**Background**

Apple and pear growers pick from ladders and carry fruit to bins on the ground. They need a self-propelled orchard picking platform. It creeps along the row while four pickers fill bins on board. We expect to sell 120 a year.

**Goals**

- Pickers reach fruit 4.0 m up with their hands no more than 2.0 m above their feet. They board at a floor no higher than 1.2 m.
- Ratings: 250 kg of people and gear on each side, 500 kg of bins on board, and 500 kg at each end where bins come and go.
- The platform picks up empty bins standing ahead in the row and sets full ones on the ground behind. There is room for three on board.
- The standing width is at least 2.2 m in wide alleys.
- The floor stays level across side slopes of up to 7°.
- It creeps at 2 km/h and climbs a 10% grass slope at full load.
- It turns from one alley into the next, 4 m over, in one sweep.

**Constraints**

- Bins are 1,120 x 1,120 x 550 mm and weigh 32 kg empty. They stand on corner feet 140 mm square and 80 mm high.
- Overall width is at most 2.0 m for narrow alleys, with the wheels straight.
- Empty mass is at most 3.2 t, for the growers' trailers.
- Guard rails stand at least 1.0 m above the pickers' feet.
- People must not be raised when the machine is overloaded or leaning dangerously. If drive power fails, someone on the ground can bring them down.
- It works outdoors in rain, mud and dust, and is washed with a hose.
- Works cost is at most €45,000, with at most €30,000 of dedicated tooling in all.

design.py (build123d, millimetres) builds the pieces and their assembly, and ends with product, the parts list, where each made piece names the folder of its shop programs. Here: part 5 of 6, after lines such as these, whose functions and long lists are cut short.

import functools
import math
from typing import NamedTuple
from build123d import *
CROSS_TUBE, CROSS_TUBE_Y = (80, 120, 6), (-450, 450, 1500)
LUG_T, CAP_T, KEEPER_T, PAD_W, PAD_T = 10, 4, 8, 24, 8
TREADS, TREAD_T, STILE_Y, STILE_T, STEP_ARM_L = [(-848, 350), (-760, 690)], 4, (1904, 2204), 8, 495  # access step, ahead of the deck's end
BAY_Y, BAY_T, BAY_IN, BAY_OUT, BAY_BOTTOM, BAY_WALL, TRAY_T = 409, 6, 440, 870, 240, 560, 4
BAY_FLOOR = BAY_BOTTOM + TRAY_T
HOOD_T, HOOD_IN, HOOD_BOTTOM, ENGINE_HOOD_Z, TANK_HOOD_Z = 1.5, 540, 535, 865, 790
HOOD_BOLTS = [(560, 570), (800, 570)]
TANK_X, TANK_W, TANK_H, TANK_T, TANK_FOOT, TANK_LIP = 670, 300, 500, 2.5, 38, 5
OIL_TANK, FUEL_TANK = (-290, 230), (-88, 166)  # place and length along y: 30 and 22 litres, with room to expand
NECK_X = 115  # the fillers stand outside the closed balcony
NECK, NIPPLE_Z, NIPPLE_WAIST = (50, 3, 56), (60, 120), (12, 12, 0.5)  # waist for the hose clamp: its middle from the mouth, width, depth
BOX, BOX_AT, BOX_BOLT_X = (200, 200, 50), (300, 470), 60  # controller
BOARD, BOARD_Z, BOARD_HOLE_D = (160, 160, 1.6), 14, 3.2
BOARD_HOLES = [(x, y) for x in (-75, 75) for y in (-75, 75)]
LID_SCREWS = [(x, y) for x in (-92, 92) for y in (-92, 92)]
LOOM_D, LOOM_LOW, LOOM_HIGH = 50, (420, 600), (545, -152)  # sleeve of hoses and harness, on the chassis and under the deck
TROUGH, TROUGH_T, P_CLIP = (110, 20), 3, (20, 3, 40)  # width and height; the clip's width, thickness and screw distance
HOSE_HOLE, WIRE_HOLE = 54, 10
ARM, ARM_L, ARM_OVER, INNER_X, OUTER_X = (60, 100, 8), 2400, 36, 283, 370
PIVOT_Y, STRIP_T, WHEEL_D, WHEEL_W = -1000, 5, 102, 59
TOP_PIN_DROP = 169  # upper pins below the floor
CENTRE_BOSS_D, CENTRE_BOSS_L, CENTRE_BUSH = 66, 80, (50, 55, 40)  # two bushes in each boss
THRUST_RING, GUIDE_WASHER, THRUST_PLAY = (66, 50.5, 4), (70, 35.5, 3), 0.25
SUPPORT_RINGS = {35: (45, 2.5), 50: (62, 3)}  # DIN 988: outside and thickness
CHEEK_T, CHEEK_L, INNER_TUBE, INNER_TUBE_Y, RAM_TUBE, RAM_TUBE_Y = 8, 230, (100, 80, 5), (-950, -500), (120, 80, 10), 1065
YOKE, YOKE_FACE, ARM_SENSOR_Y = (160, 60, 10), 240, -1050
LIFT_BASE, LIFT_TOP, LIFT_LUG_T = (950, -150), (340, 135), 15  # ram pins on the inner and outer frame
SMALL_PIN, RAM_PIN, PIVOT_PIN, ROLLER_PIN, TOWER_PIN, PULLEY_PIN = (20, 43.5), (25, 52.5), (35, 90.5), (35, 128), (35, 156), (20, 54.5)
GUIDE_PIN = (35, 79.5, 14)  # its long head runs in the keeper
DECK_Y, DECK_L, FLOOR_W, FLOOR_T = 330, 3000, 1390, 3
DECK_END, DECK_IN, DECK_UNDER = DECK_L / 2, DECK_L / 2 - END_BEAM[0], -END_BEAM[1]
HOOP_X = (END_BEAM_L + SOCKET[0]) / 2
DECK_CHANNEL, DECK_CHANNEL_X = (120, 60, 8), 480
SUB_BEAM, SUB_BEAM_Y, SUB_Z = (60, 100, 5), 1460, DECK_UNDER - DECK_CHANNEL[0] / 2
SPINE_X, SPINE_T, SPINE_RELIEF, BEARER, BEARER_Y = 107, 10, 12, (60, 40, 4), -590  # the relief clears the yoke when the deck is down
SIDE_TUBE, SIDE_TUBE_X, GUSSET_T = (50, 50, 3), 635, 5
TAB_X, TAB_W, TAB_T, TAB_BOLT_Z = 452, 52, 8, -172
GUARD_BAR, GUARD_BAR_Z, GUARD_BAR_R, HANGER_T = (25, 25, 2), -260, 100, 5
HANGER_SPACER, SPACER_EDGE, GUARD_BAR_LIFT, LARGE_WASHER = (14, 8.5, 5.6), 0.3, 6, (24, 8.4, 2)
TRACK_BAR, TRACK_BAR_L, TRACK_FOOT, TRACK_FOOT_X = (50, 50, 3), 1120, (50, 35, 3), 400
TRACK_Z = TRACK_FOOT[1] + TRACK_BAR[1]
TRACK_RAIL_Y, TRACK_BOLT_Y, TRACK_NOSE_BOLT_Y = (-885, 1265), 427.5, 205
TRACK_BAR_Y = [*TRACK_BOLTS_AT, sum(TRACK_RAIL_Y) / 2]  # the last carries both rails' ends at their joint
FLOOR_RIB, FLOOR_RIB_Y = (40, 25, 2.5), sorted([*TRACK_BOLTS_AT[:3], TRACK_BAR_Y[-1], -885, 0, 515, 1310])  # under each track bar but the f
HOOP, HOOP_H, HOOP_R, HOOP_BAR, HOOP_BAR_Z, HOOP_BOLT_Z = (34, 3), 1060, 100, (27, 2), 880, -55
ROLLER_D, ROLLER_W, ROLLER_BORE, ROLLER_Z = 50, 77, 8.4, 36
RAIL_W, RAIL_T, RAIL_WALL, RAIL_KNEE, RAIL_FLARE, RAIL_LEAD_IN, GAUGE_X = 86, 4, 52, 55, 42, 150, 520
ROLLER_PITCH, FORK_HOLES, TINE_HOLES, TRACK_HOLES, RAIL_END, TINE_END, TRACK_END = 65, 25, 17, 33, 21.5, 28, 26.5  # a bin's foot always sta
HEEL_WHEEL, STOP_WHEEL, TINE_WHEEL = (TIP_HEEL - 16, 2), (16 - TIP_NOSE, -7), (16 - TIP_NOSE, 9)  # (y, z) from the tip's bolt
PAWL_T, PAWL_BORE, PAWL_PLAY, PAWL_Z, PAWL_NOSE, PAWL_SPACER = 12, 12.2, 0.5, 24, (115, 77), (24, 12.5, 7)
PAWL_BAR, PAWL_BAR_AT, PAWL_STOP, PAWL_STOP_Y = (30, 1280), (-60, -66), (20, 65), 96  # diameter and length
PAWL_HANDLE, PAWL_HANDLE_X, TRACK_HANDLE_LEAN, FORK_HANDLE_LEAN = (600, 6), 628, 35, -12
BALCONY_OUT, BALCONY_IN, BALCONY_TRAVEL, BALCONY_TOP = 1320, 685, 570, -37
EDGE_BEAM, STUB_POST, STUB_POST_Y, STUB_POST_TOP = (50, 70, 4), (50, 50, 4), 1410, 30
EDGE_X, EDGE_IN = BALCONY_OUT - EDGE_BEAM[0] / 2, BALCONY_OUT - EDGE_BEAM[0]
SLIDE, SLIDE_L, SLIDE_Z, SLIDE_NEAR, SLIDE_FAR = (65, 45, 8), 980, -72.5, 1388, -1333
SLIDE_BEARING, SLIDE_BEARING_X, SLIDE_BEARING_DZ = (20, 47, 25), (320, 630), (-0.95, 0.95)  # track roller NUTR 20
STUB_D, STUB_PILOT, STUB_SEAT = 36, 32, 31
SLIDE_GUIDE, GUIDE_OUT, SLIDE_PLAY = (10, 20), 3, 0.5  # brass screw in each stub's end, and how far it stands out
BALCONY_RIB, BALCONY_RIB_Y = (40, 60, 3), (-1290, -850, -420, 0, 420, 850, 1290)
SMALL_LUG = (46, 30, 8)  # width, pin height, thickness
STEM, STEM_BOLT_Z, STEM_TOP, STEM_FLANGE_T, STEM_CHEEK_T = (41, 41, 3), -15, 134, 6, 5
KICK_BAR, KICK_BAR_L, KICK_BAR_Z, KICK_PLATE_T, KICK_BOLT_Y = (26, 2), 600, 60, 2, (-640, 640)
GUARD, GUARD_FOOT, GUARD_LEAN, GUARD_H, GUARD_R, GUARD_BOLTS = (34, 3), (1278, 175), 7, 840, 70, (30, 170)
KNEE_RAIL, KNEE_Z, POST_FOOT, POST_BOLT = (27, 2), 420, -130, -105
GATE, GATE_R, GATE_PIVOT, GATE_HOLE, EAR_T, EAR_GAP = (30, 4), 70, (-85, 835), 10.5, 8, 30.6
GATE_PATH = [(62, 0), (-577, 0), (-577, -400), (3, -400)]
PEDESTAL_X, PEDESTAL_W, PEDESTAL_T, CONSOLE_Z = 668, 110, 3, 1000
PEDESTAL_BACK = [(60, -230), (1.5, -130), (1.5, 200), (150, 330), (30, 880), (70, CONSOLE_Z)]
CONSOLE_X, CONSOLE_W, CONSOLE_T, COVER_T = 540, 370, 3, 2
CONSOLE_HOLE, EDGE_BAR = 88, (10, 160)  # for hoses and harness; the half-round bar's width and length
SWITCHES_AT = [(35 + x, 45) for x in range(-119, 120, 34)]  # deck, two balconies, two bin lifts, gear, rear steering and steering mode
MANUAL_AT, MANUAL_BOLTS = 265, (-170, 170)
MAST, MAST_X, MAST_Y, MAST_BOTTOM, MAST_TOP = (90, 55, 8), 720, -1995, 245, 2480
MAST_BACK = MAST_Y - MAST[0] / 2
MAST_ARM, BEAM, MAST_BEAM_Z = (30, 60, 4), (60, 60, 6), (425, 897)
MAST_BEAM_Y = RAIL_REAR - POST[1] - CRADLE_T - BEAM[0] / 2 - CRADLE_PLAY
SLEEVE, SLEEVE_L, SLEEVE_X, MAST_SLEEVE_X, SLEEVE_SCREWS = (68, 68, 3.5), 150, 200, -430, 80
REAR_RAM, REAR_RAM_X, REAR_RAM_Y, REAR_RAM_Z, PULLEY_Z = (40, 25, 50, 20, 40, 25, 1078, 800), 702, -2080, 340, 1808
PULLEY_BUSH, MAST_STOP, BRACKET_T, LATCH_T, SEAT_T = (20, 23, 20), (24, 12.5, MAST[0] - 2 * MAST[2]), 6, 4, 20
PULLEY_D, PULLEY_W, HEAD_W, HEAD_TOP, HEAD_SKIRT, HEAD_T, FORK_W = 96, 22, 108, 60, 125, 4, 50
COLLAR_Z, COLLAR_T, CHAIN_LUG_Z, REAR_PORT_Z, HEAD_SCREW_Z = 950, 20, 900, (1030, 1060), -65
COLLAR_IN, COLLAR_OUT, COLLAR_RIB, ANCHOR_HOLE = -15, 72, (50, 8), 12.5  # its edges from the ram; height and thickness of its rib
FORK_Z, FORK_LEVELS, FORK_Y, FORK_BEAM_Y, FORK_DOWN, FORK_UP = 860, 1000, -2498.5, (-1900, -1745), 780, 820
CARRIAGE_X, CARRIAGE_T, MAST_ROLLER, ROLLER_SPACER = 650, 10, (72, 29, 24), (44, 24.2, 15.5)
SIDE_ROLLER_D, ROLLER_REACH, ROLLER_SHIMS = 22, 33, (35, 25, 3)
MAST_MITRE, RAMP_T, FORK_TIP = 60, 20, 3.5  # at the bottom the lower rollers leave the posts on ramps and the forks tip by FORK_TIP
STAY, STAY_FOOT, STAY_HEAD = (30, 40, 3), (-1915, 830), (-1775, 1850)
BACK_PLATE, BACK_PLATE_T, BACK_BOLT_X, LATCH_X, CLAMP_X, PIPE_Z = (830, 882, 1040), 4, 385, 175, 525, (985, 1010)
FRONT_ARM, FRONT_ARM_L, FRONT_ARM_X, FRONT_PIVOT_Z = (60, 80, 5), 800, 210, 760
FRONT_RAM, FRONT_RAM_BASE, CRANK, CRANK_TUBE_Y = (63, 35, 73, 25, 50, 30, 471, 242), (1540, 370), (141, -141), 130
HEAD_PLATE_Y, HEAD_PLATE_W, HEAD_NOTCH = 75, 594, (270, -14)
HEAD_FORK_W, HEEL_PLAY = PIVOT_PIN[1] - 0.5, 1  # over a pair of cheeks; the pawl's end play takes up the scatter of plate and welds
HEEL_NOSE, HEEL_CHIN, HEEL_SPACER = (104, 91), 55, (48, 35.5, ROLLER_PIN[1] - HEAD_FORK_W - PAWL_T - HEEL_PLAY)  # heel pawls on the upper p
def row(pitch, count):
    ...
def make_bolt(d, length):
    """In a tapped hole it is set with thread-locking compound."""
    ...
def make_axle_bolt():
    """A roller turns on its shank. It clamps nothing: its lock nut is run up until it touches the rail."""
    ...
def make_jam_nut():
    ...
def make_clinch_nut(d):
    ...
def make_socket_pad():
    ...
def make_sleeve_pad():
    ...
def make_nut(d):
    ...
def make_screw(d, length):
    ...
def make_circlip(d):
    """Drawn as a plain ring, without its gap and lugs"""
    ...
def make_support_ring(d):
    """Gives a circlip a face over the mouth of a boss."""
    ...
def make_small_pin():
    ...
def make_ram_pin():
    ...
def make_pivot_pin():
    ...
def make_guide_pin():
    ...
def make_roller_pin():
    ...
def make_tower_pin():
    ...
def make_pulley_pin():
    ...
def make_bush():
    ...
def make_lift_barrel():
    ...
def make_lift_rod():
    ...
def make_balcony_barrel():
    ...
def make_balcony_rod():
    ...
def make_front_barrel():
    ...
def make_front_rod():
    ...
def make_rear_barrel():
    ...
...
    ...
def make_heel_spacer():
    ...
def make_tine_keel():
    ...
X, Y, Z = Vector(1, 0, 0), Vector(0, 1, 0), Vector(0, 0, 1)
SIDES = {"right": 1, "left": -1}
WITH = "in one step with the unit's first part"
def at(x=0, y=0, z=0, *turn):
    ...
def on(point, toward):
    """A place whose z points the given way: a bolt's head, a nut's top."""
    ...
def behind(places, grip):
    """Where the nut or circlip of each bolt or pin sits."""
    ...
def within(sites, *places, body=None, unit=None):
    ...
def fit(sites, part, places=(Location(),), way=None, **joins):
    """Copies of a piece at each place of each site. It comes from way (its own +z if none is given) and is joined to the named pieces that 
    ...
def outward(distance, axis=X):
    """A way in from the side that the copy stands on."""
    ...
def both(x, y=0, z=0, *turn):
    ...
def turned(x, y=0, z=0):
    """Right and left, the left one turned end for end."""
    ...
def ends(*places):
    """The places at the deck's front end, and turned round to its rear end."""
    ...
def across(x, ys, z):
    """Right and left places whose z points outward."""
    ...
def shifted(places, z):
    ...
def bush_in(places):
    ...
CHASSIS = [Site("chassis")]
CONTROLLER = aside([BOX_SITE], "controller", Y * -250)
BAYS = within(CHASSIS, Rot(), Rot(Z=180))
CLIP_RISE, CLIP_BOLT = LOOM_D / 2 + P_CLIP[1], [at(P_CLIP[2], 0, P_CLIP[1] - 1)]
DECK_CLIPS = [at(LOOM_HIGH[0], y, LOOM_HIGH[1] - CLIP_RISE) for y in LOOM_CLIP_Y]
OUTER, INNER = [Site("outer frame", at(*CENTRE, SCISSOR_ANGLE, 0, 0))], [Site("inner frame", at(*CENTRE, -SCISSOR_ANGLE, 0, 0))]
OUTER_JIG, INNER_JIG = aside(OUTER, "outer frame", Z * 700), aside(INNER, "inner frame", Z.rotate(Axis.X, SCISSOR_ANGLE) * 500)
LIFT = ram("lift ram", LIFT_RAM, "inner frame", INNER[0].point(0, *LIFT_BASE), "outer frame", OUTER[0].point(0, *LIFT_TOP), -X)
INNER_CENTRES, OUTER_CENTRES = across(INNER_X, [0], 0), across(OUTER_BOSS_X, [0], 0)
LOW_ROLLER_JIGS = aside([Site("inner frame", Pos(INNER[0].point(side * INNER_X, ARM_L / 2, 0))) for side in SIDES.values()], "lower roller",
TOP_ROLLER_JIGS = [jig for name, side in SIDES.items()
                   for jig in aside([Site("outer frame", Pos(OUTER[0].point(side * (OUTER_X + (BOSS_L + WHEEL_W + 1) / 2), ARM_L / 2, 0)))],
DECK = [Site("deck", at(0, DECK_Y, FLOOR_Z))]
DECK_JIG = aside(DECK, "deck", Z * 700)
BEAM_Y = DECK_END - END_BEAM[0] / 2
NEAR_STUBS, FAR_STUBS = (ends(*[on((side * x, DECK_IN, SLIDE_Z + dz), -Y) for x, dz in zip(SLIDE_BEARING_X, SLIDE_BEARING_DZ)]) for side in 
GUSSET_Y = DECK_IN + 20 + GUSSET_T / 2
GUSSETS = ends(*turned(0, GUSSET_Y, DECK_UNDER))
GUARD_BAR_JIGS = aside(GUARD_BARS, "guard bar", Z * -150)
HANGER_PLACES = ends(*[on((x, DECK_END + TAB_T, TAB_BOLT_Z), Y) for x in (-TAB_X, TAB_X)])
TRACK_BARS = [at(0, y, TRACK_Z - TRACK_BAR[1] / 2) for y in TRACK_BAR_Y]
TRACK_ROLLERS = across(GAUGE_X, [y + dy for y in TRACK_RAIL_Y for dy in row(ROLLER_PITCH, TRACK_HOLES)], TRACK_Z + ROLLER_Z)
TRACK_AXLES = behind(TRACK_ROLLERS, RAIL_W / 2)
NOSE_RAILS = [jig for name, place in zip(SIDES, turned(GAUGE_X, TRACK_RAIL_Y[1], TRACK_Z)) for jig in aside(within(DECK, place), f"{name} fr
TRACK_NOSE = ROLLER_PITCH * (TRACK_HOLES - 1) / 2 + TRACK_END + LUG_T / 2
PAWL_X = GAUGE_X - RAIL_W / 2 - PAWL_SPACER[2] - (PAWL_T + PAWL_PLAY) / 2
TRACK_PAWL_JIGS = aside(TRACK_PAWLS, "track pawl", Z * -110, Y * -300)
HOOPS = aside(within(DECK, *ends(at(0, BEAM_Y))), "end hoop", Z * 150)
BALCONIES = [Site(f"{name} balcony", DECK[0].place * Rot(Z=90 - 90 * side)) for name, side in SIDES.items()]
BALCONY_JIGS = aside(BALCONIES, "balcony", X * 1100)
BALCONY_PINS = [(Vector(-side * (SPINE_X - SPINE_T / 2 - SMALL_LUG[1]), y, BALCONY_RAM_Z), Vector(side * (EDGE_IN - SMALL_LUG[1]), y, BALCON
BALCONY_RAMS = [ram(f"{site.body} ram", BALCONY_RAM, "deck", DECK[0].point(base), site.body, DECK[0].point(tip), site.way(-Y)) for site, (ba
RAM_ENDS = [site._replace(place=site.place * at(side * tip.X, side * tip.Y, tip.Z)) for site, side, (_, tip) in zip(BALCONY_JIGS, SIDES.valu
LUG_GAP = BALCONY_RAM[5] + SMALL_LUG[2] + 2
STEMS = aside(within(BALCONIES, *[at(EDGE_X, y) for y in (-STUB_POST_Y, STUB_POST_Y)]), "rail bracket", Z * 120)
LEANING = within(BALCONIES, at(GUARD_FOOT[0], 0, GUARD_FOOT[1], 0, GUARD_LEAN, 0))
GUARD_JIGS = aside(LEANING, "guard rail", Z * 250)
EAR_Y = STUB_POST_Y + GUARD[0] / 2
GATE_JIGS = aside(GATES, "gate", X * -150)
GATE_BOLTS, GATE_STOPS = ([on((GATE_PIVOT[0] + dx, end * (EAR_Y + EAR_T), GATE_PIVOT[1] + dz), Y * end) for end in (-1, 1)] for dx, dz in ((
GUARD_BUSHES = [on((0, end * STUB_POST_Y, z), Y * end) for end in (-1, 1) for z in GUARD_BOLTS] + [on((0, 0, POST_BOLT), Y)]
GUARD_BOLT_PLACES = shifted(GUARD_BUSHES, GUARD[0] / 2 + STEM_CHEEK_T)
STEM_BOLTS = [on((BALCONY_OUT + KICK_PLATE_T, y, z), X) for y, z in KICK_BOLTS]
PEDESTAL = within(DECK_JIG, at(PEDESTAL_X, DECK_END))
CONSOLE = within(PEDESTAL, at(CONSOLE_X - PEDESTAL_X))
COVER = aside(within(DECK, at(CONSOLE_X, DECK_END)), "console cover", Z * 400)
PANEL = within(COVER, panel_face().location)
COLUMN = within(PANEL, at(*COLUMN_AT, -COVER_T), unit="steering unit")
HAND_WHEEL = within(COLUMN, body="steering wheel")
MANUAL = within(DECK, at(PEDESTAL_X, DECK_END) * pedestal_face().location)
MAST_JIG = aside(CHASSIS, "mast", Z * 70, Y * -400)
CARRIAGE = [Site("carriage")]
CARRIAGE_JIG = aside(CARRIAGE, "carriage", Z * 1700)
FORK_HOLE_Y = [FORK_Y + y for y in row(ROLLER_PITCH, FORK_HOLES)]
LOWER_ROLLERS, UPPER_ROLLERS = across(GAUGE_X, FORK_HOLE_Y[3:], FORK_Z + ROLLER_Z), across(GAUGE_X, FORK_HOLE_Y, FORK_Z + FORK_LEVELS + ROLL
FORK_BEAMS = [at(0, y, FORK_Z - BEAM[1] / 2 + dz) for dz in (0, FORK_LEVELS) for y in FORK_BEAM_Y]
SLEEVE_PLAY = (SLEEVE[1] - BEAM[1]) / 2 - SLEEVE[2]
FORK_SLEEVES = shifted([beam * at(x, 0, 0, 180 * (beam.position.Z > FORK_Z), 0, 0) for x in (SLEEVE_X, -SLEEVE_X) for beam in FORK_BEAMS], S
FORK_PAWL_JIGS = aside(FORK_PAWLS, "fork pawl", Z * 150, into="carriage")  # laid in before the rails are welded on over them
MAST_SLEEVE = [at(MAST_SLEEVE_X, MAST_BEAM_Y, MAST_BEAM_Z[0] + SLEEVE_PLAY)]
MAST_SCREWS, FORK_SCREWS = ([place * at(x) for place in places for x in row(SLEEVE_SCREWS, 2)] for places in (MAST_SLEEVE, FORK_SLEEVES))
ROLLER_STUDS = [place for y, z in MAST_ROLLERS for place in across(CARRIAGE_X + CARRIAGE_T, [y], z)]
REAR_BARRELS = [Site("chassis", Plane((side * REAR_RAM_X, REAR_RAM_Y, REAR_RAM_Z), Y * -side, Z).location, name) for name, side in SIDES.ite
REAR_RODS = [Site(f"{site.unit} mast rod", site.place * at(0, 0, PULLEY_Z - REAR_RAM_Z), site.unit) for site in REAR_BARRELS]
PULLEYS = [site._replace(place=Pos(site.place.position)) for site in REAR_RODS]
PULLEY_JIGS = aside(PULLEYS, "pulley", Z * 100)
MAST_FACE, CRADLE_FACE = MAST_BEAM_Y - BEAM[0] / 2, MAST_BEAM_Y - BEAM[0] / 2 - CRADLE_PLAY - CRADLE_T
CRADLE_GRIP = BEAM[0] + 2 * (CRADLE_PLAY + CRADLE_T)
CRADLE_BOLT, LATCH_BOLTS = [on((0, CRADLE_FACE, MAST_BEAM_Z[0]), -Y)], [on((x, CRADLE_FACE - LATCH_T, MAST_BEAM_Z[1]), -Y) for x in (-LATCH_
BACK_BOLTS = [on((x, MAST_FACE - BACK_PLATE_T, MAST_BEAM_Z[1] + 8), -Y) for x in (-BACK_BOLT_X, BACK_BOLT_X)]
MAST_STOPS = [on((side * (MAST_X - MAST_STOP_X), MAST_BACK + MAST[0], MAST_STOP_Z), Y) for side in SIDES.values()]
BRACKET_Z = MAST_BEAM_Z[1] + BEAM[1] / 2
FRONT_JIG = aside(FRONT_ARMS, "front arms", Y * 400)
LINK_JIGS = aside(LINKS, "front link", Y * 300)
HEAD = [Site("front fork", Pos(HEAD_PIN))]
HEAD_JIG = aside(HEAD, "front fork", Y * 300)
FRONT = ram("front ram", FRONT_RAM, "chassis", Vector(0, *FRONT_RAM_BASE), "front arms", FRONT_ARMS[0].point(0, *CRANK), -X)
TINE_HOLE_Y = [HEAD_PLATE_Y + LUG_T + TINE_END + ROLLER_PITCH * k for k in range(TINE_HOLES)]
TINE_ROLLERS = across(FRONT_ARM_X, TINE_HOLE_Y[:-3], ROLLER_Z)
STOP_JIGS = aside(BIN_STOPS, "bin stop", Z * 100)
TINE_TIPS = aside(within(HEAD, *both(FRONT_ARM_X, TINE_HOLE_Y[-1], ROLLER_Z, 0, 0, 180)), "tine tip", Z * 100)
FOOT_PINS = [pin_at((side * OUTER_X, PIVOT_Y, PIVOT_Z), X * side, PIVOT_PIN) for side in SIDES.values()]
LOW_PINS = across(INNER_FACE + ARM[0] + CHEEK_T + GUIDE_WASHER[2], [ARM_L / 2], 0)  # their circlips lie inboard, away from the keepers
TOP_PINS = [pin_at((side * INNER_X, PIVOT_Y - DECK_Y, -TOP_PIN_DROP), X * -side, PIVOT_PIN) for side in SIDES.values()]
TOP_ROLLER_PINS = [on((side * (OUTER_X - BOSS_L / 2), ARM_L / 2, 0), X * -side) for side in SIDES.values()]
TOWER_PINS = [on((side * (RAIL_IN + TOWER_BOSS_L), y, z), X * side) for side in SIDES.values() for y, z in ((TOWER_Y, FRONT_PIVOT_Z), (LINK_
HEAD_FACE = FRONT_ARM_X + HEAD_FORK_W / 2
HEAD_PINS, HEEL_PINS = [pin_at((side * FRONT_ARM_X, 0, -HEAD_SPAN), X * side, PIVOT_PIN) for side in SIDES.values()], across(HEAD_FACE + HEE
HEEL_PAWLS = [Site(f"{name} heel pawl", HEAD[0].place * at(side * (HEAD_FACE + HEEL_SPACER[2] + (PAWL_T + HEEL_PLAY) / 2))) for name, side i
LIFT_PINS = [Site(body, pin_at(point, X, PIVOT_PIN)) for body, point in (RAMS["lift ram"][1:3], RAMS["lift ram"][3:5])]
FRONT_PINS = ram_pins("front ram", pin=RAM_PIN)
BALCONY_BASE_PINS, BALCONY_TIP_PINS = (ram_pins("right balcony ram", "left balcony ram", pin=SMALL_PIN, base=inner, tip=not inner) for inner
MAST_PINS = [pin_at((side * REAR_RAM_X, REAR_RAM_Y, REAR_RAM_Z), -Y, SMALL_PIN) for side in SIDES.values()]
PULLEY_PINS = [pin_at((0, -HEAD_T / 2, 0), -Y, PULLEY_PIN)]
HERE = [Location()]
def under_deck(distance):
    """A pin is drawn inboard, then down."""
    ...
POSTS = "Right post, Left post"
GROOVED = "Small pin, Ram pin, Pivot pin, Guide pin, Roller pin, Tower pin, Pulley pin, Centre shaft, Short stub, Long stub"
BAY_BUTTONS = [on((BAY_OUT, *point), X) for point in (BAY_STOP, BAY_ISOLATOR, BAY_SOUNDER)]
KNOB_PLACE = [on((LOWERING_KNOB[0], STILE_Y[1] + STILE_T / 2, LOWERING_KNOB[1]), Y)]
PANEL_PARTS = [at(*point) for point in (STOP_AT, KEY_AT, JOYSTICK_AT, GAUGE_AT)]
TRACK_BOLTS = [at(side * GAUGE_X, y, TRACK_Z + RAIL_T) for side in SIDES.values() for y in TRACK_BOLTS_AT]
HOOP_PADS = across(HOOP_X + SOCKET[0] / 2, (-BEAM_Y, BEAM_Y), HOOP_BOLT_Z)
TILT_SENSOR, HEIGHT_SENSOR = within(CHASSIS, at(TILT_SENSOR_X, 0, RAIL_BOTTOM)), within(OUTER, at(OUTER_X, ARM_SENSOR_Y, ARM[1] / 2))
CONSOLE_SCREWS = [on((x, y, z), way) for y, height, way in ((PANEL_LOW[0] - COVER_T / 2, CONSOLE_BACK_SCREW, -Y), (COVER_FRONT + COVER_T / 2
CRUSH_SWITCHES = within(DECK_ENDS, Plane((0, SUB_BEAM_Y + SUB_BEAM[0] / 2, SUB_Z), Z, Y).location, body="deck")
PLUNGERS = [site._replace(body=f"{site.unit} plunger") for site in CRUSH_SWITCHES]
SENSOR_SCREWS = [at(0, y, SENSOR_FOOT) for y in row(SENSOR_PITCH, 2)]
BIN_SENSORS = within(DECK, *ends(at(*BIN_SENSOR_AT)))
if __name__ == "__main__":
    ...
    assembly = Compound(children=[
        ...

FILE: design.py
        *fit(CONTROLLER, make_controller_board(), [at(0, 0, BOARD_Z)], Z * 60),  # Controller board

        *fit(CONTROLLER, make_screw(3, 8), [at(x, y, BOARD_Z + BOARD[2]) for x, y in BOARD_HOLES], Z * 60),  # Screw M3x8
        *fit(CONTROLLER, make_controller_lid(), [at(0, 0, BOX[2])]),  # Controller lid
        *fit(CONTROLLER, make_screw(4, 12), [at(x, y, BOX[2] + 4) for x, y in LID_SCREWS]),  # Screw M4x12
        *fit(CHASSIS, make_bolt(6, 12), [on((BAY_OUT, y, z), X) for y, z in BOX_BOLTS]),  # Bolt M6x12
        *fit(CHASSIS, make_stop_button(), BAY_BUTTONS[:1]),  # Stop button
        *fit(CHASSIS, make_isolator(), BAY_BUTTONS[1:2]),  # Isolator
        *fit(CHASSIS, make_buzzer(), BAY_BUTTONS[2:]),  # Buzzer
        *fit(CHASSIS, make_panel_nut(), behind(BAY_BUTTONS, TRAY_T), X * -50),  # Panel nut
        *fit(CHASSIS, make_lowering_knob(), KNOB_PLACE),  # Lowering knob
        *fit(CHASSIS, make_panel_nut(), behind(KNOB_PLACE, STILE_T), Y * -50),  # Panel nut
        *fit(BAYS[:1], make_tank_hood(), HERE, Z * 400),  # Tank hood
        *fit(BAYS[1:], make_engine_hood(), HERE, Z * 400),  # Engine hood
        *fit(BAYS, make_bolt(6, 10), [on((x, end * (BAY_Y + BAY_T + HOOD_T), z), Y * end) for x, z in HOOD_BOLTS for end in (-1, 1)]),  # Bolt M6x10
        *fit(CHASSIS, make_filler_cap(), [at(TANK_X + NECK_X, tank[0], BAY_FLOOR + TANK_H + NECK[2]) for tank in (OIL_TANK, FUEL_TANK)], press="Filler neck"),  # Filler cap
        # ---- scissor
        *fit(INNER_JIG, make_inner_arm(), both(INNER_X), Z * 200),  # Inner arm
        *fit(INNER_JIG, make_boss(), across(INNER_X, [-ARM_L / 2], 0), weld="Inner arm"),  # Boss
        *fit(INNER_JIG, make_centre_boss(), INNER_CENTRES, weld="Inner arm"),  # Centre boss
        *fit(INNER_JIG, make_roller_cheek(), [place for x in row(ARM[0] + CHEEK_T, 2) for place in both(INNER_X + x, ARM_L / 2)], Z * 150, weld="Inner arm"),  # Roller cheek
        *fit(INNER_JIG, make_inner_tube(), [at(0, y) for y in INNER_TUBE_Y], Z * 150, weld="Inner arm"),  # Inner tube
        *fit(INNER_JIG, make_ram_tube(), [at(0, RAM_TUBE_Y)], Z * 150, weld="Roller cheek"),  # Ram tube
        *fit(INNER_JIG, make_frame_gusset(), [Rot(), Rot(Y=180)], Z * 100, weld="Ram tube, Roller cheek, Inner arm"),  # Frame gusset
        *fit(INNER_JIG, make_lift_base_lug(), both((PIVOT_PIN[1] - 0.5 - LIFT_LUG_T) / 2), Z * -150, weld="Ram tube"),  # Lift base lug
        *fit(INNER_JIG, make_bush(), bush_in(across(INNER_X, [-ARM_L / 2], 0)), outward(80), press="Boss"),  # Bush
        *fit(INNER_JIG, make_centre_bush(), INNER_CENTRES + behind(INNER_CENTRES, 0), press="Centre boss"),  # Centre bush
        *fit(LOW_ROLLER_JIGS, make_scissor_roller(), [Rot(Y=90)]),  # Scissor roller
        *fit(LOW_ROLLER_JIGS, make_bush(), bush_in([Rot(Y=90)]), X * 80, press="Scissor roller"),  # Bush
        *fit(INNER, make_guide_washer(), shifted(LOW_PINS, -GUIDE_WASHER[2] / 2), Z * 100),  # Guide washer
        *fit(INNER, make_guide_pin(), LOW_PINS),  # Guide pin
        *fit(INNER, make_circlip(35), behind(LOW_PINS, GUIDE_PIN[1]), snap=GROOVED),  # Circlip 35
        *fit(LIFT[:1], make_lift_barrel(), HERE, Z * 900),  # Lift barrel
        *fit(LIFT[1:], make_lift_rod(), HERE, WITH),  # Lift rod
        *fit(OUTER_JIG, make_outer_arm(), both(OUTER_X), Z * 200),  # Outer arm
        *fit(OUTER_JIG, make_boss(), across(OUTER_X, row(ARM_L, 2), 0), weld="Outer arm"),  # Boss
        *fit(OUTER_JIG, make_centre_boss(), OUTER_CENTRES, weld="Outer arm"),  # Centre boss
        *fit(OUTER_JIG, make_yoke(), [at(0, YOKE_FACE - YOKE[0] / 2, (ARM[1] + YOKE[1]) / 2)], Z * 100, weld="Outer arm"),  # Yoke
        *fit(OUTER_JIG, make_yoke_cheek(), both(OUTER_X + (ARM[0] + CHEEK_T) / 2), outward(100), weld="Yoke, Outer arm"),  # Yoke cheek
        *fit(OUTER_JIG, make_cross_tube(), [at(0, YOKE_FACE - CROSS_TUBE[1] / 2, (ARM[1] - CROSS_TUBE[0]) / 2, 90, 0, 0)], Z * -150, weld="Yoke"),  # Cross tube
        *fit(OUTER_JIG, make_lift_top_lug(), both((PIVOT_PIN[1] - 0.5 - LIFT_LUG_T) / 2), Y * 200, weld="Yoke, Cross tube"),  # Lift top lug
        *fit(OUTER_JIG, make_bush(), bush_in(across(OUTER_X, row(ARM_L, 2), 0)), outward(80), press="Boss"),  # Bush
        *fit(OUTER_JIG, make_centre_bush(), OUTER_CENTRES + behind(OUTER_CENTRES, 0), press="Centre boss"),  # Centre bush
        *fit(CHASSIS, make_pivot_pin(), FOOT_PINS),  # Pivot pin
        *fit(CHASSIS, make_circlip(35), behind(FOOT_PINS, PIVOT_PIN[1]), lambda point: [outward(-12)(point), Z * 200], snap=GROOVED),  # Circlip 35
        *fit(OUTER, make_thrust_ring(), across(THRUST_X, [0], 0), Z * -150),  # Thrust ring
        *fit(OUTER, make_centre_shaft(), [on((0, 0, 0), X)]),  # Centre shaft
        *fit(OUTER, make_support_ring(50), shifted(OUTER_CENTRES, CENTRE_BOSS_L / 2), outward(20)),  # Support ring 50
        *fit(OUTER, make_circlip(50), across(SHAFT_GRIP, [0], 0), snap=GROOVED),  # Circlip 50
        *fit(LIFT_PINS, make_pivot_pin()),  # Pivot pin
        *fit(LIFT_PINS, make_circlip(35), behind(HERE, PIVOT_PIN[1]), snap=GROOVED),  # Circlip 35
        *fit(HEIGHT_SENSOR, make_tilt_sensor()),  # Tilt sensor
        *fit(HEIGHT_SENSOR, make_screw(5, 12), SENSOR_SCREWS),  # Screw M5x12
        # ---- deck
        *fit(DECK_JIG, make_deck_channel(), [at(DECK_CHANNEL_X, 0, SUB_Z)], Z * 100),  # Deck channel
        *fit(DECK_JIG, make_sub_beam(), ends(at(0, SUB_BEAM_Y, SUB_Z)), X * -100, weld="Deck channel"),  # Sub beam
        *fit(DECK_JIG, make_bearer(), [at(0, BEARER_Y, DECK_UNDER - DECK_CHANNEL[2] - BEARER[1] / 2)], X * -100, weld="Deck channel"),  # Bearer
        *fit(DECK_JIG, make_deck_channel(), [at(-DECK_CHANNEL_X, 0, SUB_Z, 0, 180, 0)], X * -100, weld="Sub beam, Bearer"),  # Deck channel
        *fit(DECK_JIG, make_top_lug(), [place for x in row(PIVOT_PIN[1] - 0.5 - LUG_T, 2) for place in both(INNER_X + x, PIVOT_Y - DECK_Y, -TOP_PIN_DROP)], Z * -150, weld="Sub beam"),  # Top lug
        *fit(DECK_JIG, make_right_spine(), [at(SPINE_X)], Z * 250, weld="Sub beam, Bearer"),  # Right spine
        *fit(DECK_JIG, make_left_spine(), [at(-SPINE_X)], Z * 250, weld="Sub beam, Bearer"),  # Left spine
        *fit(DECK_JIG, make_balcony_lug(), [Pos(base + Y * y) * at(0, 0, 0, 0, 90 * side, 0) * at(0, 0, -SMALL_LUG[1]) for side, (base, _) in zip(SIDES.values(), BALCONY_PINS) for y in row(LUG_GAP, 2)], Z * 150, weld="Right spine, Left spine"),  # Balcony lug
        *fit(DECK_JIG, make_end_beam(), ends(at(0, BEAM_Y, DECK_UNDER / 2)), Z * 150, weld="Deck channel"),  # End beam
        *fit(DECK_JIG, make_hoop_socket(), ends(*turned(HOOP_X, BEAM_Y, DECK_UNDER / 2)), outward(100), weld="End beam"),  # Hoop socket
        *fit(DECK_JIG, make_socket_pad(), HOOP_PADS, weld="Hoop socket"),  # Socket pad
        *fit(DECK_JIG, make_side_tube(), both(SIDE_TUBE_X, 0, DECK_UNDER - SIDE_TUBE[1] / 2), Z * -100, weld="End beam"),  # Side tube
        *fit(DECK_JIG, make_loom_gusset(), GUSSETS[:1], Z * -150, weld="End beam, Deck channel, Side tube"),  # Loom gusset
        *fit(DECK_JIG, make_deck_gusset(), GUSSETS[1:], Z * -150, weld="End beam, Deck channel, Side tube"),  # Deck gusset
        *fit(DECK_JIG, make_loom_bracket(), DECK_CLIPS, Z * -100, weld="Deck channel"),  # Loom bracket
        *fit(DECK_JIG, make_deck_tab(), ends(*both(TAB_X, DECK_END + TAB_T / 2)), outward(50, Y), weld="End beam, Deck channel"),  # Deck tab
        *fit(DECK_JIG, make_short_stub(), NEAR_STUBS, weld="End beam"),  # Short stub
        *fit(DECK_JIG, make_long_stub(), FAR_STUBS, weld="End beam"),  # Long stub
        *fit(DECK_JIG, make_floor_rib(), [at(0, y, -FLOOR_T - FLOOR_RIB[1] / 2) for y in FLOOR_RIB_Y], Z * 100, weld="Right spine, Left spine"),  # Floor rib
        *fit(DECK_JIG, make_floor_plate(), turned(FLOOR_W / 4), Z * 100, weld="Floor rib"),  # Floor plate
        *fit(DECK_JIG, make_track_bar(), TRACK_BARS, Z * 100),  # Track bar
        *fit(DECK_JIG, make_track_sleeve(), shifted(TRACK_BARS, -0.5), X * 650, weld="Track bar"),  # Track sleeve
        *fit(DECK_JIG, make_track_foot(), [place for y in TRACK_BAR_Y for place in both(TRACK_FOOT_X, y, TRACK_FOOT[1] / 2)], outward(350), weld="Floor plate, End beam, Track bar"),  # Track foot
        *fit(PEDESTAL, make_pedestal_back(), HERE, Y * 100, weld="End beam"),  # Pedestal back
        *fit(PEDESTAL, make_pedestal_side(), [at((PEDESTAL_T - PEDESTAL_W) / 2)], X * -100, weld="Pedestal back, End beam"),  # Pedestal side
        *fit(PEDESTAL, make_edge_bar(), [at((PEDESTAL_T - PEDESTAL_W) / 2, 150, PEDESTAL_BACK[0][1] - 0.75)], Z * -60, weld="Pedestal side"),  # Edge bar
        *fit(PEDESTAL, make_pedestal_front(), HERE, Y * 200, weld="Pedestal side"),  # Pedestal front
        *fit(within(PEDESTAL, pedestal_face().location), make_clinch_nut(6), behind([at(0, y) for y in MANUAL_BOLTS], PEDESTAL_T), press="Pedestal front"),  # Clinch nut M6
        *fit(PEDESTAL, make_pedestal_side(), [at((PEDESTAL_W - PEDESTAL_T) / 2)], X * 100, weld="Pedestal back, Pedestal front"),  # Pedestal side
        *fit(CONSOLE, make_console_shell(), HERE, Z * 100, weld="Pedestal side"),  # Console shell
        *fit(CONSOLE, make_clinch_nut(5), behind(CONSOLE_SCREWS, COVER_T + CONSOLE_T), press="Console shell"),  # Clinch nut M5
        *fit(CONSOLE, make_console_side(), both(CONSOLE_W / 2 - 6), outward(100), weld="Console shell"),  # Console side
        *fit([sites[0]._replace(group="deck") for sites in BALCONY_RAMS], make_balcony_barrel(), HERE, Z * 900),  # Balcony barrel
        *fit([sites[1] for sites in BALCONY_RAMS], make_balcony_rod(), HERE, WITH),  # Balcony rod
        *fit([site._replace(group="deck") for site in BALCONY_BASE_PINS], make_small_pin()),  # Small pin
        *fit([site._replace(group="deck") for site in BALCONY_BASE_PINS], make_circlip(20), behind(HERE, SMALL_PIN[1]), snap=GROOVED),  # Circlip 20
        *fit(DECK, make_pivot_pin(), TOP_PINS, under_deck(100)),  # Pivot pin
        *fit(DECK, make_circlip(35), behind(TOP_PINS, PIVOT_PIN[1]), under_deck(-12), snap=GROOVED),  # Circlip 35
        *fit(DECK, make_slide_bearing(), shifted(NEAR_STUBS, NEAR_REACH - STUB_SEAT) + shifted(FAR_STUBS, FAR_REACH - STUB_SEAT), lambda point: [outward(-STUB_SEAT - 1, Y)(point), outward(450)(point)], press="Short stub, Long stub"),  # Slide bearing
        *fit(DECK, make_circlip(20), shifted(NEAR_STUBS, NEAR_REACH - STUB_SEAT + SLIDE_BEARING[2]) + shifted(FAR_STUBS, FAR_REACH - STUB_SEAT + SLIDE_BEARING[2]), lambda point: [outward(-9, Y)(point), outward(450)(point)], snap=GROOVED),  # Circlip 20
        *fit(DECK, make_slide_guide(), shifted(NEAR_STUBS, NEAR_REACH + GUIDE_OUT) + shifted(FAR_STUBS, FAR_REACH + GUIDE_OUT), lambda point: [outward(-22, Y)(point), outward(450)(point)]),  # Slide guide
        *fit(TOP_ROLLER_JIGS, make_scissor_roller(), [Rot(Y=90)]),  # Scissor roller
        *fit(TOP_ROLLER_JIGS, make_bush(), bush_in([Rot(Y=90)]), X * 80, press="Scissor roller"),  # Bush
        *fit(OUTER, make_roller_pin(), TOP_ROLLER_PINS, under_deck(140)),  # Roller pin
        *fit(OUTER, make_circlip(35), behind(TOP_ROLLER_PINS, ROLLER_PIN[1]), lambda point: [outward(60)(point), Z * -120], snap=GROOVED),  # Circlip 35
        *fit(DECK, make_grommet(HOSE_HOLE, GUSSET_T), [on((LOOM_HIGH[0], GUSSET_Y, LOOM_HIGH[1]), -Y)]),  # Grommet 54
        *fit(DECK, make_grommet(WIRE_HOLE, GUSSET_T), [on((LOOM_HIGH[0], -GUSSET_Y, LOOM_HIGH[1]), -Y)]),  # Grommet 10
        *fit(DECK, make_grommet(CONSOLE_HOLE, CONSOLE_T), [at(PEDESTAL_X, DECK_END + 210, CONSOLE_Z + CONSOLE_T / 2)]),  # Grommet 88
        *fit(DECK, make_loom_clip(), DECK_CLIPS, [Y * 60, Z * -150]),  # Loom clip
        *fit(within(DECK, *DECK_CLIPS), make_bolt(8, 20), behind([at(P_CLIP[2])], GUSSET_T)),  # Bolt M8x20
        *fit(within(DECK, *DECK_CLIPS), make_nut(8), CLIP_BOLT, [Z * 16, Y * 60, Z * -150]),  # Nut M8
        *fit(BIN_SENSORS, make_bin_sensor()),  # Bin sensor
        *fit(BIN_SENSORS, make_screw(5, 12), SENSOR_SCREWS),  # Screw M5x12
        *fit(CRUSH_SWITCHES, make_limit_switch()),  # Limit switch
        *fit(PLUNGERS, make_switch_plunger(), HERE, WITH),  # Switch plunger
        *fit(CRUSH_SWITCHES, make_screw(5, 12), SENSOR_SCREWS),  # Screw M5x12
        *fit(GUARD_BAR_JIGS, make_guard_bar(), [at(0, (HANGER_T + GUARD_BAR[0]) / 2, GUARD_BAR_Z)], Y * 50),  # Guard bar
        *fit(GUARD_BAR_JIGS, make_guard_hanger(), both(TAB_X, 0, TAB_BOLT_Z), Y * -50, weld="Guard bar"),  # Guard hanger
        *fit(DECK, make_hanger_spacer(), shifted(HANGER_PLACES, HANGER_SPACER[2] / 2)),  # Hanger spacer
        *fit(DECK, make_washer(), shifted(HANGER_PLACES, HANGER_SPACER[2])),  # Washer
        *fit(DECK, make_bolt(8, 16), shifted(HANGER_PLACES, HANGER_SPACER[2] + LARGE_WASHER[2])),  # Bolt M8x16
        *fit(HOOPS, make_end_hoop(), HERE, Z * 100),  # End hoop
        *fit(HOOPS, make_hoop_bar(), [at(0, 0, HOOP_BAR_Z)], Z * -1100, weld="End hoop"),  # Hoop bar
        *fit(DECK, make_bolt(8, 20), shifted(HOOP_PADS, PAD_T)),  # Bolt M8x20
        # ---- balconies
        *fit(BALCONY_JIGS, make_stub_post(), [at(EDGE_X, y) for y in (-STUB_POST_Y, STUB_POST_Y)], Z * 200),  # Stub post
        *fit(BALCONY_JIGS, make_edge_beam(), [at(EDGE_X, 0, BALCONY_TOP - EDGE_BEAM[1] / 2)], Z * -100, weld="Stub post"),  # Edge beam
        *fit(BALCONY_JIGS, make_slide_channel(), [at(EDGE_IN - SLIDE_L / 2, SLIDE_NEAR, SLIDE_Z, 0, 0, 0), at(EDGE_IN - SLIDE_L / 2, SLIDE_FAR, SLIDE_Z, 0, 0, 180)], X * -100, weld="Stub post, Edge beam"),  # Slide channel
        *fit(BALCONY_JIGS, make_balcony_rib(), [at((EDGE_IN + BALCONY_IN + 5) / 2, y, BALCONY_TOP - BALCONY_RIB[1] / 2) for y in BALCONY_RIB_Y], X * -100, weld="Stub post, Edge beam"),  # Balcony rib
        *fit(RAM_ENDS, make_balcony_lug(), [at(SMALL_LUG[1], y, 0, 0, -90, 0) for y in row(LUG_GAP, 2)], X * -100, weld="Edge beam"),  # Balcony lug
        *fit(BALCONY_JIGS, make_balcony_floor(), [at((EDGE_IN + BALCONY_IN) / 2, 0, BALCONY_TOP + FLOOR_T)], Z * 100, weld="Balcony rib"),  # Balcony floor
        *fit(BALCONY_JIGS, make_post_lug(), [at(EDGE_X, y) for y in row(GUARD[0] + STEM_CHEEK_T, 2)], Z * 100, weld="Edge beam"),  # Post lug
        *fit(BALCONY_TIP_PINS, make_small_pin()),  # Small pin
        *fit(BALCONY_TIP_PINS, make_circlip(20), behind(HERE, SMALL_PIN[1]), snap=GROOVED),  # Circlip 20
        *fit(STEMS, make_rail_stem()),  # Rail stem
        *fit(STEMS, make_stem_flange(), [at(0, 0, STEM_TOP)], weld="Rail stem"),  # Stem flange
        *fit(STEMS, make_stem_cheek(), [at(0, y) for y in row(GUARD[0] + STEM_CHEEK_T, 2)], Z * 50, weld="Stem flange"),  # Stem cheek
        *fit(STEMS, make_kick_bar(), [at(-STEM[0] / 2, 0, KICK_BAR_Z)], X * -50, weld="Rail stem"),  # Kick bar
        *fit(STEMS, make_tube_plug(), [on((-STEM[0] / 2 - KICK_BAR_L, 0, KICK_BAR_Z), -X)], press="Kick bar"),  # Tube plug
        *fit(BALCONIES, make_kick_plate(), HERE, X * 100),  # Kick plate
        *fit(BALCONIES, make_bolt(8, 65), STEM_BOLTS),  # Bolt M8x65
        *fit(BALCONIES, make_nut(8), behind(STEM_BOLTS, STUB_POST[0] + KICK_PLATE_T), lambda point: [X * -30, outward(40, Y)(point)]),  # Nut M8
        *fit(GUARD_JIGS, make_guard_rail(), [Rot(Z=90)], Z * 100),  # Guard rail
        *fit(GUARD_JIGS, make_guard_post(), [Plane((0, 0, 0), Z, Y).location], Z * -100, weld="Guard rail"),  # Guard post
        *fit(GUARD_JIGS, make_knee_rail(), [at(0, y, KNEE_Z, 0, 0, 90) for y in row(STUB_POST_Y, 2)], Z * -500, weld="Guard rail, Guard post"),  # Knee rail
        *fit(GUARD_JIGS, make_gate_ear(), [at(GATE_PIVOT[0], y, GATE_PIVOT[1]) for y in row(2 * EAR_Y + EAR_T, 2)], outward(50, Y), weld="Guard rail"),  # Gate ear
        *fit(GUARD_JIGS, make_gate_cheek(), [at(GATE_PIVOT[0], y, GATE_PIVOT[1]) for y in row(2 * (EAR_Y - EAR_GAP) - EAR_T, 2)], X * -100, weld="Guard rail"),  # Gate cheek
        *fit(GUARD_JIGS, make_guard_bush(), GUARD_BUSHES),  # Guard bush
        *fit(LEANING, make_bolt(8, 55), GUARD_BOLT_PLACES),  # Bolt M8x55
        *fit(LEANING, make_nut(8), behind(GUARD_BOLT_PLACES, GUARD[0] + 2 * STEM_CHEEK_T)),  # Nut M8
        *fit(GATE_JIGS, make_gate(), HERE, X * -150),  # Gate
        *fit(GATE_JIGS, make_tube_plug(), [on((x, 0, z), X) for x, z in (GATE_PATH[0], GATE_PATH[-1])], press="Gate"),  # Tube plug
        *fit(LEANING, make_gate_spacer(), shifted(GATE_STOPS, -EAR_T - EAR_GAP / 2), Z * -120),  # Gate spacer
        *fit(LEANING, make_bolt(10, 60), GATE_BOLTS + GATE_STOPS),  # Bolt M10x60
        *fit(LEANING, make_nut(10), behind(GATE_BOLTS + GATE_STOPS, EAR_GAP + 2 * EAR_T)),  # Nut M10
        # ---- bin track and console
        *fit(DECK, make_track_rail(), turned(GAUGE_X, TRACK_RAIL_Y[0], TRACK_Z), Z * 100),  # Track rail
        *fit(NOSE_RAILS, make_track_rail(), HERE, Z * 100),  # Track rail
        *fit(NOSE_RAILS[:1], make_track_end_plate(), [at(-GAUGE_X, TRACK_NOSE)], Y * 50, weld="Track rail"),  # Track end plate
        *fit(NOSE_RAILS[1:], make_track_end_plate(), [at(-GAUGE_X, -TRACK_NOSE)], Y * -50, weld="Track rail"),  # Track end plate
        *fit(DECK, make_bolt(8, 20), TRACK_BOLTS),  # Bolt M8x20
        *fit(DECK, make_nut(8), behind(TRACK_BOLTS, RAIL_T + TRACK_BAR[2]), lambda point: [Z * -16, outward(70)(point)]),  # Nut M8
        *fit(DECK, make_roller(), TRACK_ROLLERS, Z * 100),  # Roller
        *fit(DECK, make_axle_bolt(), TRACK_AXLES),  # Axle bolt
        *fit(DECK, make_nut(8), shifted(TRACK_ROLLERS, RAIL_W / 2)),  # Nut M8
        *fit(TRACK_PAWL_JIGS, make_pawl_bar(), [at(0, *PAWL_BAR_AT)], Z * 150),  # Pawl bar
        *fit(TRACK_PAWL_JIGS, make_pawl_handle(), [at(PAWL_HANDLE_X, *PAWL_BAR_AT, -TRACK_HANDLE_LEAN, 0, 0)], X * 40, weld="Pawl bar"),  # Pawl handle
        *fit(TRACK_PAWL_JIGS, make_track_pawl(), both(PAWL_X), Vector(0, 60, 150), weld="Pawl bar"),  # Track pawl
        *fit(TRACK_PAWL_JIGS, make_pawl_stop(), both(PAWL_X + (PAWL_STOP[1] - PAWL_T) / 2, PAWL_STOP_Y, -PAWL_Z - PAWL_STOP[0] / 2), outward(80), weld="Track pawl"),  # Pawl stop

        *fit(COVER, make_console_cover()),  # Console cover
        *fit(COLUMN, make_steering_unit(), HERE, Z * -200),  # Steering unit
        *fit(HAND_WHEEL, make_steering_shaft(), HERE, WITH),  # Steering shaft
        *fit(PANEL, make_bolt(10, 16), [at(*point) for point in COLUMN_BOLTS]),  # Bolt M10x16
        *fit(PANEL, make_stop_button(), PANEL_PARTS[:1]),  # Stop button
        *fit(PANEL, make_key_switch(), PANEL_PARTS[1:2]),  # Key switch
        *fit(PANEL, make_drive_lever(), PANEL_PARTS[2:3]),  # Drive lever
        *fit(PANEL, make_engine_gauge(), PANEL_PARTS[3:]),  # Engine gauge
        *fit(PANEL, make_panel_nut(), behind(PANEL_PARTS, COVER_T), Z * -45),  # Panel nut
        *fit(PANEL, make_toggle_switch(), [at(*point) for point in SWITCHES_AT]),  # Toggle switch
        *fit(PANEL, make_switch_nut(), behind([at(*point) for point in SWITCHES_AT], COVER_T), Z * -30),  # Switch nut
        *fit(HAND_WHEEL, make_steering_wheel(), [at(0, 0, COLUMN_H + 4)]),  # Steering wheel
        *fit(HAND_WHEEL, make_nut(16), [at(0, 0, COLUMN_H + 30)]),  # Nut M16
        *fit(within(DECK, at(CONSOLE_X, DECK_END)), make_screw(5, 8), CONSOLE_SCREWS),  # Screw M5x8
        *fit(MANUAL, make_document_tube()),  # Document tube
        *fit(MANUAL, make_bolt(6, 12), [at(0, y, 5) for y in MANUAL_BOLTS]),  # Bolt M6x12
        # ---- rear mast
        *fit(MAST_JIG, make_lower_mast_beam(), [at(0, MAST_BEAM_Y, MAST_BEAM_Z[0])], Z * 100),  # Lower mast beam
        *fit(MAST_JIG, make_beam_sleeve(), MAST_SLEEVE, X * -400),  # Beam sleeve
        *fit(MAST_JIG, make_sleeve_pad(), shifted(MAST_SCREWS, SLEEVE[1] / 2), weld="Beam sleeve"),  # Sleeve pad
        *fit(MAST_JIG, make_jam_nut(), shifted(MAST_SCREWS, SLEEVE[1] / 2 + PAD_T)),  # Jam nut
        *fit(MAST_JIG, make_bolt(8, 20), shifted(MAST_SCREWS, BEAM[1] / 2 - SLEEVE_PLAY + 20)),  # Bolt M8x20
        *fit(MAST_JIG, make_mast_arm(), both(MAST_X + MAST_ARM[0] / 2, (MAST_BACK + MAST_ARM_END) / 2, MAST_BEAM_Z[0]), outward(100), weld="Lower mast beam"),  # Mast arm
        *fit(MAST_JIG, make_right_post(), turned(MAST_X, MAST_Y, MAST_BOTTOM)[:1], X * -100, weld="Mast arm"),  # Right post
        *fit(MAST_JIG, make_left_post(), turned(MAST_X, MAST_Y, MAST_BOTTOM)[1:], X * 100, weld="Mast arm"),  # Left post
        *fit(MAST_JIG, make_tip_ramp(), both(MAST_X - MAST[2] - RAMP_T / 2), outward(-100), weld=POSTS),  # Tip ramp
        *fit(MAST_JIG, make_mast_arm(), both(MAST_X + MAST_ARM[0] / 2, (MAST_BACK + MAST_ARM_END) / 2, MAST_BEAM_Z[1]), outward(100), weld=POSTS),  # Mast arm
        *fit(MAST_JIG, make_upper_mast_beam(), [at(0, MAST_BEAM_Y, MAST_BEAM_Z[1])], Z * 100, weld="Mast arm"),  # Upper mast beam
        *fit(MAST_JIG, make_ram_seat(), both(REAR_RAM_X, MAST_BACK, REAR_RAM_Z - SMALL_LUG[1]), Y * -100, weld=POSTS),  # Ram seat
        *fit(MAST_JIG, make_mast_lug(), [place for y in row(LUG_GAP, 2) for place in both(REAR_RAM_X, REAR_RAM_Y + y, REAR_RAM_Z - SMALL_LUG[1])], weld="Ram seat"),  # Mast lug
        *fit(MAST_JIG, make_ram_collar(), [at(REAR_RAM_X, REAR_RAM_Y, COLLAR_Z), at(-REAR_RAM_X, REAR_RAM_Y, COLLAR_Z + COLLAR_T, 0, 180, 0)], Y * -100, weld=POSTS),  # Ram collar
        *fit(MAST_JIG, make_collar_rib(), both(REAR_RAM_X + COLLAR_OUT - COLLAR_RIB[1] / 2, REAR_RAM_Y, COLLAR_Z + COLLAR_T), weld="Ram collar"),  # Collar rib
        *fit(MAST_JIG, make_pipe_bracket(), [at(CLAMP_X, MAST_BEAM_Y - 10, BRACKET_Z)], weld="Upper mast beam"),  # Pipe bracket
        *fit(CHASSIS, make_mast_latch(), both(LATCH_X, CRADLE_FACE, MAST_BEAM_Z[1]), Y * -50),  # Mast latch
        *fit(CHASSIS, make_bolt(12, 90), CRADLE_BOLT + LATCH_BOLTS),  # Bolt M12x90
        *fit(CHASSIS, make_back_plate(), [at(0, MAST_FACE)], Z * 200),  # Back plate
        *fit(CHASSIS, make_bolt(12, 80), BACK_BOLTS),  # Bolt M12x80
        *fit(CHASSIS, make_nut(12), behind(CRADLE_BOLT, CRADLE_GRIP) + behind(LATCH_BOLTS, CRADLE_GRIP + LATCH_T) + behind(BACK_BOLTS, BEAM[0] + BACK_PLATE_T)),  # Nut M12
        *fit(CHASSIS, make_pipe_clamp(), [at(CLAMP_X, MAST_BEAM_Y - 7, BRACKET_Z + 98)], Y * 50),  # Pipe clamp
        *fit(CHASSIS, make_bolt(8, 20), [on((CLAMP_X, MAST_BEAM_Y - 13, BRACKET_Z + 98), -Y)]),  # Bolt M8x20
        # ---- carriage with both forks
        *fit(CARRIAGE_JIG, make_carriage_plate(), [at(CARRIAGE_X + CARRIAGE_T / 2)], X * 100),  # Carriage plate
        *fit(CARRIAGE_JIG, make_fork_beam(), FORK_BEAMS, X * -100, weld="Carriage plate"),  # Fork beam
        *fit(CARRIAGE_JIG, make_beam_sleeve(), FORK_SLEEVES, X * -1150),  # Beam sleeve
        *fit(CARRIAGE_JIG, make_sleeve_pad(), shifted(FORK_SCREWS, SLEEVE[1] / 2), weld="Beam sleeve"),  # Sleeve pad
        *fit(CARRIAGE_JIG, make_carriage_plate(), [at(-CARRIAGE_X - CARRIAGE_T / 2)], X * -100, weld="Fork beam"),  # Carriage plate
        *fit(CARRIAGE_JIG, make_stay(), [Plane((side * (CARRIAGE_X + CARRIAGE_T + STAY[0] / 2), *STAY_FOOT), X, Vector(0, *STAY_HEAD) - Vector(0, *STAY_FOOT)).location for side in SIDES.values()], outward(100), weld="Carriage plate"),  # Stay
        *fit(CARRIAGE_JIG, make_chain_lug(), [at(CHAIN_IN, REAR_RAM_Y, CHAIN_LUG_Z), at(-CHAIN_IN, REAR_RAM_Y, CHAIN_LUG_Z, 0, 180, 0)], Y * -150, weld="Carriage plate"),  # Chain lug
        *fit(FORK_PAWL_JIGS, make_pawl_bar(), [at(0, *PAWL_BAR_AT)], Z * 150),  # Pawl bar
        *fit(FORK_PAWL_JIGS, make_pawl_handle(), [at(PAWL_HANDLE_X, *PAWL_BAR_AT, -FORK_HANDLE_LEAN, 0, 0)], X * 40, weld="Pawl bar"),  # Pawl handle
        *fit(FORK_PAWL_JIGS, make_track_pawl(), both(PAWL_X), Vector(0, 60, 150), weld="Pawl bar"),  # Track pawl
        *fit(FORK_PAWL_JIGS, make_pawl_stop(), both(PAWL_X + (PAWL_STOP[1] - PAWL_T) / 2, PAWL_STOP_Y, -PAWL_Z - PAWL_STOP[0] / 2), outward(80), weld="Track pawl"),  # Pawl stop
        *fit(CARRIAGE_JIG, make_fork_rail(), turned(GAUGE_X, FORK_Y, FORK_Z) + turned(GAUGE_X, FORK_Y, FORK_Z + FORK_LEVELS), Z * 100, weld="Fork beam"),  # Fork rail
        *fit(CARRIAGE_JIG, make_bin_hoop(), turned(GAUGE_X, FORK_HOLE_Y[0] + ROLLER_PITCH / 2, FORK_Z + FORK_LEVELS), Y * -100, weld="Fork rail"),  # Bin hoop
        *fit(CARRIAGE_JIG, make_jam_nut(), shifted(FORK_SCREWS, SLEEVE[1] / 2 + PAD_T)),  # Jam nut
        *fit(CARRIAGE_JIG, make_bolt(8, 20), shifted(FORK_SCREWS, BEAM[1] / 2 - SLEEVE_PLAY + 20)),  # Bolt M8x20
        *fit(CARRIAGE_JIG, make_roller_spacer(), shifted(ROLLER_STUDS, ROLLER_SPACER[2] / 2)),  # Roller spacer
        *fit(CARRIAGE_JIG, make_roller_shims(), shifted(ROLLER_STUDS, ROLLER_SPACER[2])),  # Roller shims
        *fit(CARRIAGE_JIG, make_mast_roller(), shifted(ROLLER_STUDS, ROLLER_SPACER[2] + ROLLER_SHIMS[2])),  # Mast roller
        *fit(CARRIAGE_JIG, make_roller_nut(), behind(ROLLER_STUDS, CARRIAGE_T), outward(-30)),  # Roller nut
        *fit(CARRIAGE, make_roller(), LOWER_ROLLERS, Z * 60),  # Roller
        *fit(CARRIAGE, make_roller(), UPPER_ROLLERS, Z * 60),  # Roller
        *fit(REAR_BARRELS, make_rear_barrel(), HERE, Z * 700),  # Rear barrel
        *fit(REAR_RODS, make_rear_rod(), HERE, WITH),  # Rear rod
        *fit(CHASSIS, make_small_pin(), MAST_PINS),  # Small pin
        *fit(CHASSIS, make_circlip(20), behind(MAST_PINS, SMALL_PIN[1]), snap=GROOVED),  # Circlip 20
        *fit(CHASSIS, make_mast_stop(), shifted(MAST_STOPS, -MAST[0] / 2), Z * 50),  # Mast stop
        *fit(CHASSIS, make_bolt(12, 110), MAST_STOPS),  # Bolt M12x110
        *fit(CHASSIS, make_nut(12), behind(MAST_STOPS, MAST[0])),  # Nut M12
        *fit(PULLEY_JIGS, make_pulley(), [on((0, 0, 0), Y)]),  # Pulley
        *fit(PULLEY_JIGS, make_pulley_bush(), [on((0, -PULLEY_BUSH[2] / 2, 0), Y)], press="Pulley"),  # Pulley bush
        *fit(PULLEYS, make_pulley_hood(), HERE, Z * 200),  # Pulley hood
        *fit(PULLEYS, make_pulley_pin(), PULLEY_PINS),  # Pulley pin
        *fit(PULLEYS, make_circlip(20), behind(PULLEY_PINS, PULLEY_PIN[1]), snap=GROOVED),  # Circlip 20
        *fit(PULLEYS, make_bolt(6, 12), [on((0, -FORK_W / 2 - HEAD_T, HEAD_SCREW_Z), -Y)]),  # Bolt M6x12
        *fit(CHASSIS, make_chain_anchor(), both(CHAIN_OUT, REAR_RAM_Y, COLLAR_Z + COLLAR_T), [Z * 45, Y * -100]),  # Chain anchor
        *fit(CHASSIS, make_nut(12), behind(both(CHAIN_OUT, REAR_RAM_Y, COLLAR_Z), 0)),  # Nut M12
        *fit(CARRIAGE, make_chain_anchor(), both(CHAIN_IN, REAR_RAM_Y, CHAIN_LUG_Z + COLLAR_T / 2), [Z * 45, Y * -100]),  # Chain anchor
        *fit(CARRIAGE, make_nut(12), behind(both(CHAIN_IN, REAR_RAM_Y, CHAIN_LUG_Z), COLLAR_T / 2)),  # Nut M12
        # ---- front lift
        *fit(LINK_JIGS, make_front_arm(), HERE, Z * 100),  # Front arm
        *fit(FRONT_JIG, make_front_arm(), both(FRONT_ARM_X), Z * 100),  # Front arm
        *fit(LINK_JIGS + within(FRONT_JIG, *both(FRONT_ARM_X)), make_boss(), [on((0, y, 0), X) for y in (0, FRONT_ARM_L)], weld="Front arm"),  # Boss
        *fit(FRONT_JIG, make_crank_tube(), [at(0, CRANK_TUBE_Y)], Z * 100, weld="Front arm"),  # Crank tube
        *fit(FRONT_JIG, make_crank_lug(), both((RAM_PIN[1] - 0.5 - LUG_T) / 2), Z * -100, weld="Crank tube"),  # Crank lug
        *fit(LINK_JIGS + within(FRONT_JIG, *both(FRONT_ARM_X)), make_bush(), bush_in([on((0, y, 0), X) for y in (0, FRONT_ARM_L)]), X * 80, press="Boss"),  # Bush
        *fit(CHASSIS, make_tower_pin(), TOWER_PINS),  # Tower pin
        *fit(CHASSIS, make_support_ring(35), behind(TOWER_PINS, TOWER_PIN[1] - SUPPORT_RINGS[35][1]), outward(-20)),  # Support ring 35
        *fit(CHASSIS, make_circlip(35), behind(TOWER_PINS, TOWER_PIN[1]), snap=GROOVED),  # Circlip 35
        *fit(FRONT[:1], make_front_barrel(), HERE, Y * -250),  # Front barrel
        *fit(FRONT[1:], make_front_rod(), HERE, WITH),  # Front rod
        *fit(FRONT_PINS, make_ram_pin()),  # Ram pin
        *fit(FRONT_PINS, make_circlip(25), behind(HERE, RAM_PIN[1]), snap=GROOVED),  # Circlip 25
        *fit(HEAD_JIG, make_head_plate(), [at(0, HEAD_PLATE_Y + LUG_T / 2)], Y * 100),  # Head plate
        *fit(HEAD_JIG, make_head_cheek(), [place for x in row(HEAD_FORK_W - LUG_T, 2) for place in both(FRONT_ARM_X + x)], Y * -100, weld="Head plate"),  # Head cheek
        *fit(HEAD_JIG, make_tine_keel(), both(FRONT_ARM_X, HEAD_PLATE_Y + LUG_T), Y * 100, weld="Head plate"),  # Tine keel
        *fit(HEAD_JIG, make_tine(), both(FRONT_ARM_X, TINE_HOLE_Y[TINE_HOLES // 2]), Z * 100, weld="Head plate, Tine keel"),  # Tine
        *fit(HEAD, make_pivot_pin(), HEAD_PINS),  # Pivot pin
        *fit(HEAD, make_heel_spacer(), across(HEAD_FACE + HEEL_SPACER[2] / 2, [0], 0)),  # Heel spacer
        *fit(HEEL_PAWLS, make_heel_pawl(), HERE, Z * 150),  # Heel pawl
        *fit(HEAD, make_roller_pin(), HEEL_PINS),  # Roller pin
        *fit(HEAD, make_circlip(35), behind(HEAD_PINS, PIVOT_PIN[1]) + behind(HEEL_PINS, ROLLER_PIN[1]), snap=GROOVED),  # Circlip 35
        *fit(HEAD, make_roller(), TINE_ROLLERS, Z * 60),  # Roller
        *fit(STOP_JIGS, make_bin_stop()),  # Bin stop
        *fit(TINE_TIPS, make_tine_tip()),  # Tine tip
        *fit(STOP_JIGS + TINE_TIPS, make_heel_wheel(), [on((0, *HEEL_WHEEL), X)], Z * 60),  # Heel wheel
        *fit(STOP_JIGS, make_nose_wheel(), [on((0, *STOP_WHEEL), X)], Z * -70),  # Nose wheel
        *fit(TINE_TIPS, make_nose_wheel(), [on((0, *TINE_WHEEL), X)], Z * 70),  # Nose wheel
        *fit(STOP_JIGS + TINE_TIPS, make_tip_pin(), [on((0, *HEEL_WHEEL), X)], press="Bin stop, Tine tip"),  # Tip pin
        *fit(STOP_JIGS, make_nose_pin(), [on((0, *STOP_WHEEL), X)], press="Bin stop"),  # Nose pin
        *fit(TINE_TIPS, make_nose_pin(), [on((0, *TINE_WHEEL), X)], press="Tine tip"),  # Nose pin
        *fit(within(CARRIAGE, *both(GAUGE_X)), make_tip_washer(), behind(across(RAIL_W / 2 - RAIL_T, FORK_HOLE_Y[:1], FORK_Z + ROLLER_Z), 0), Z * 60),  # Tip washer
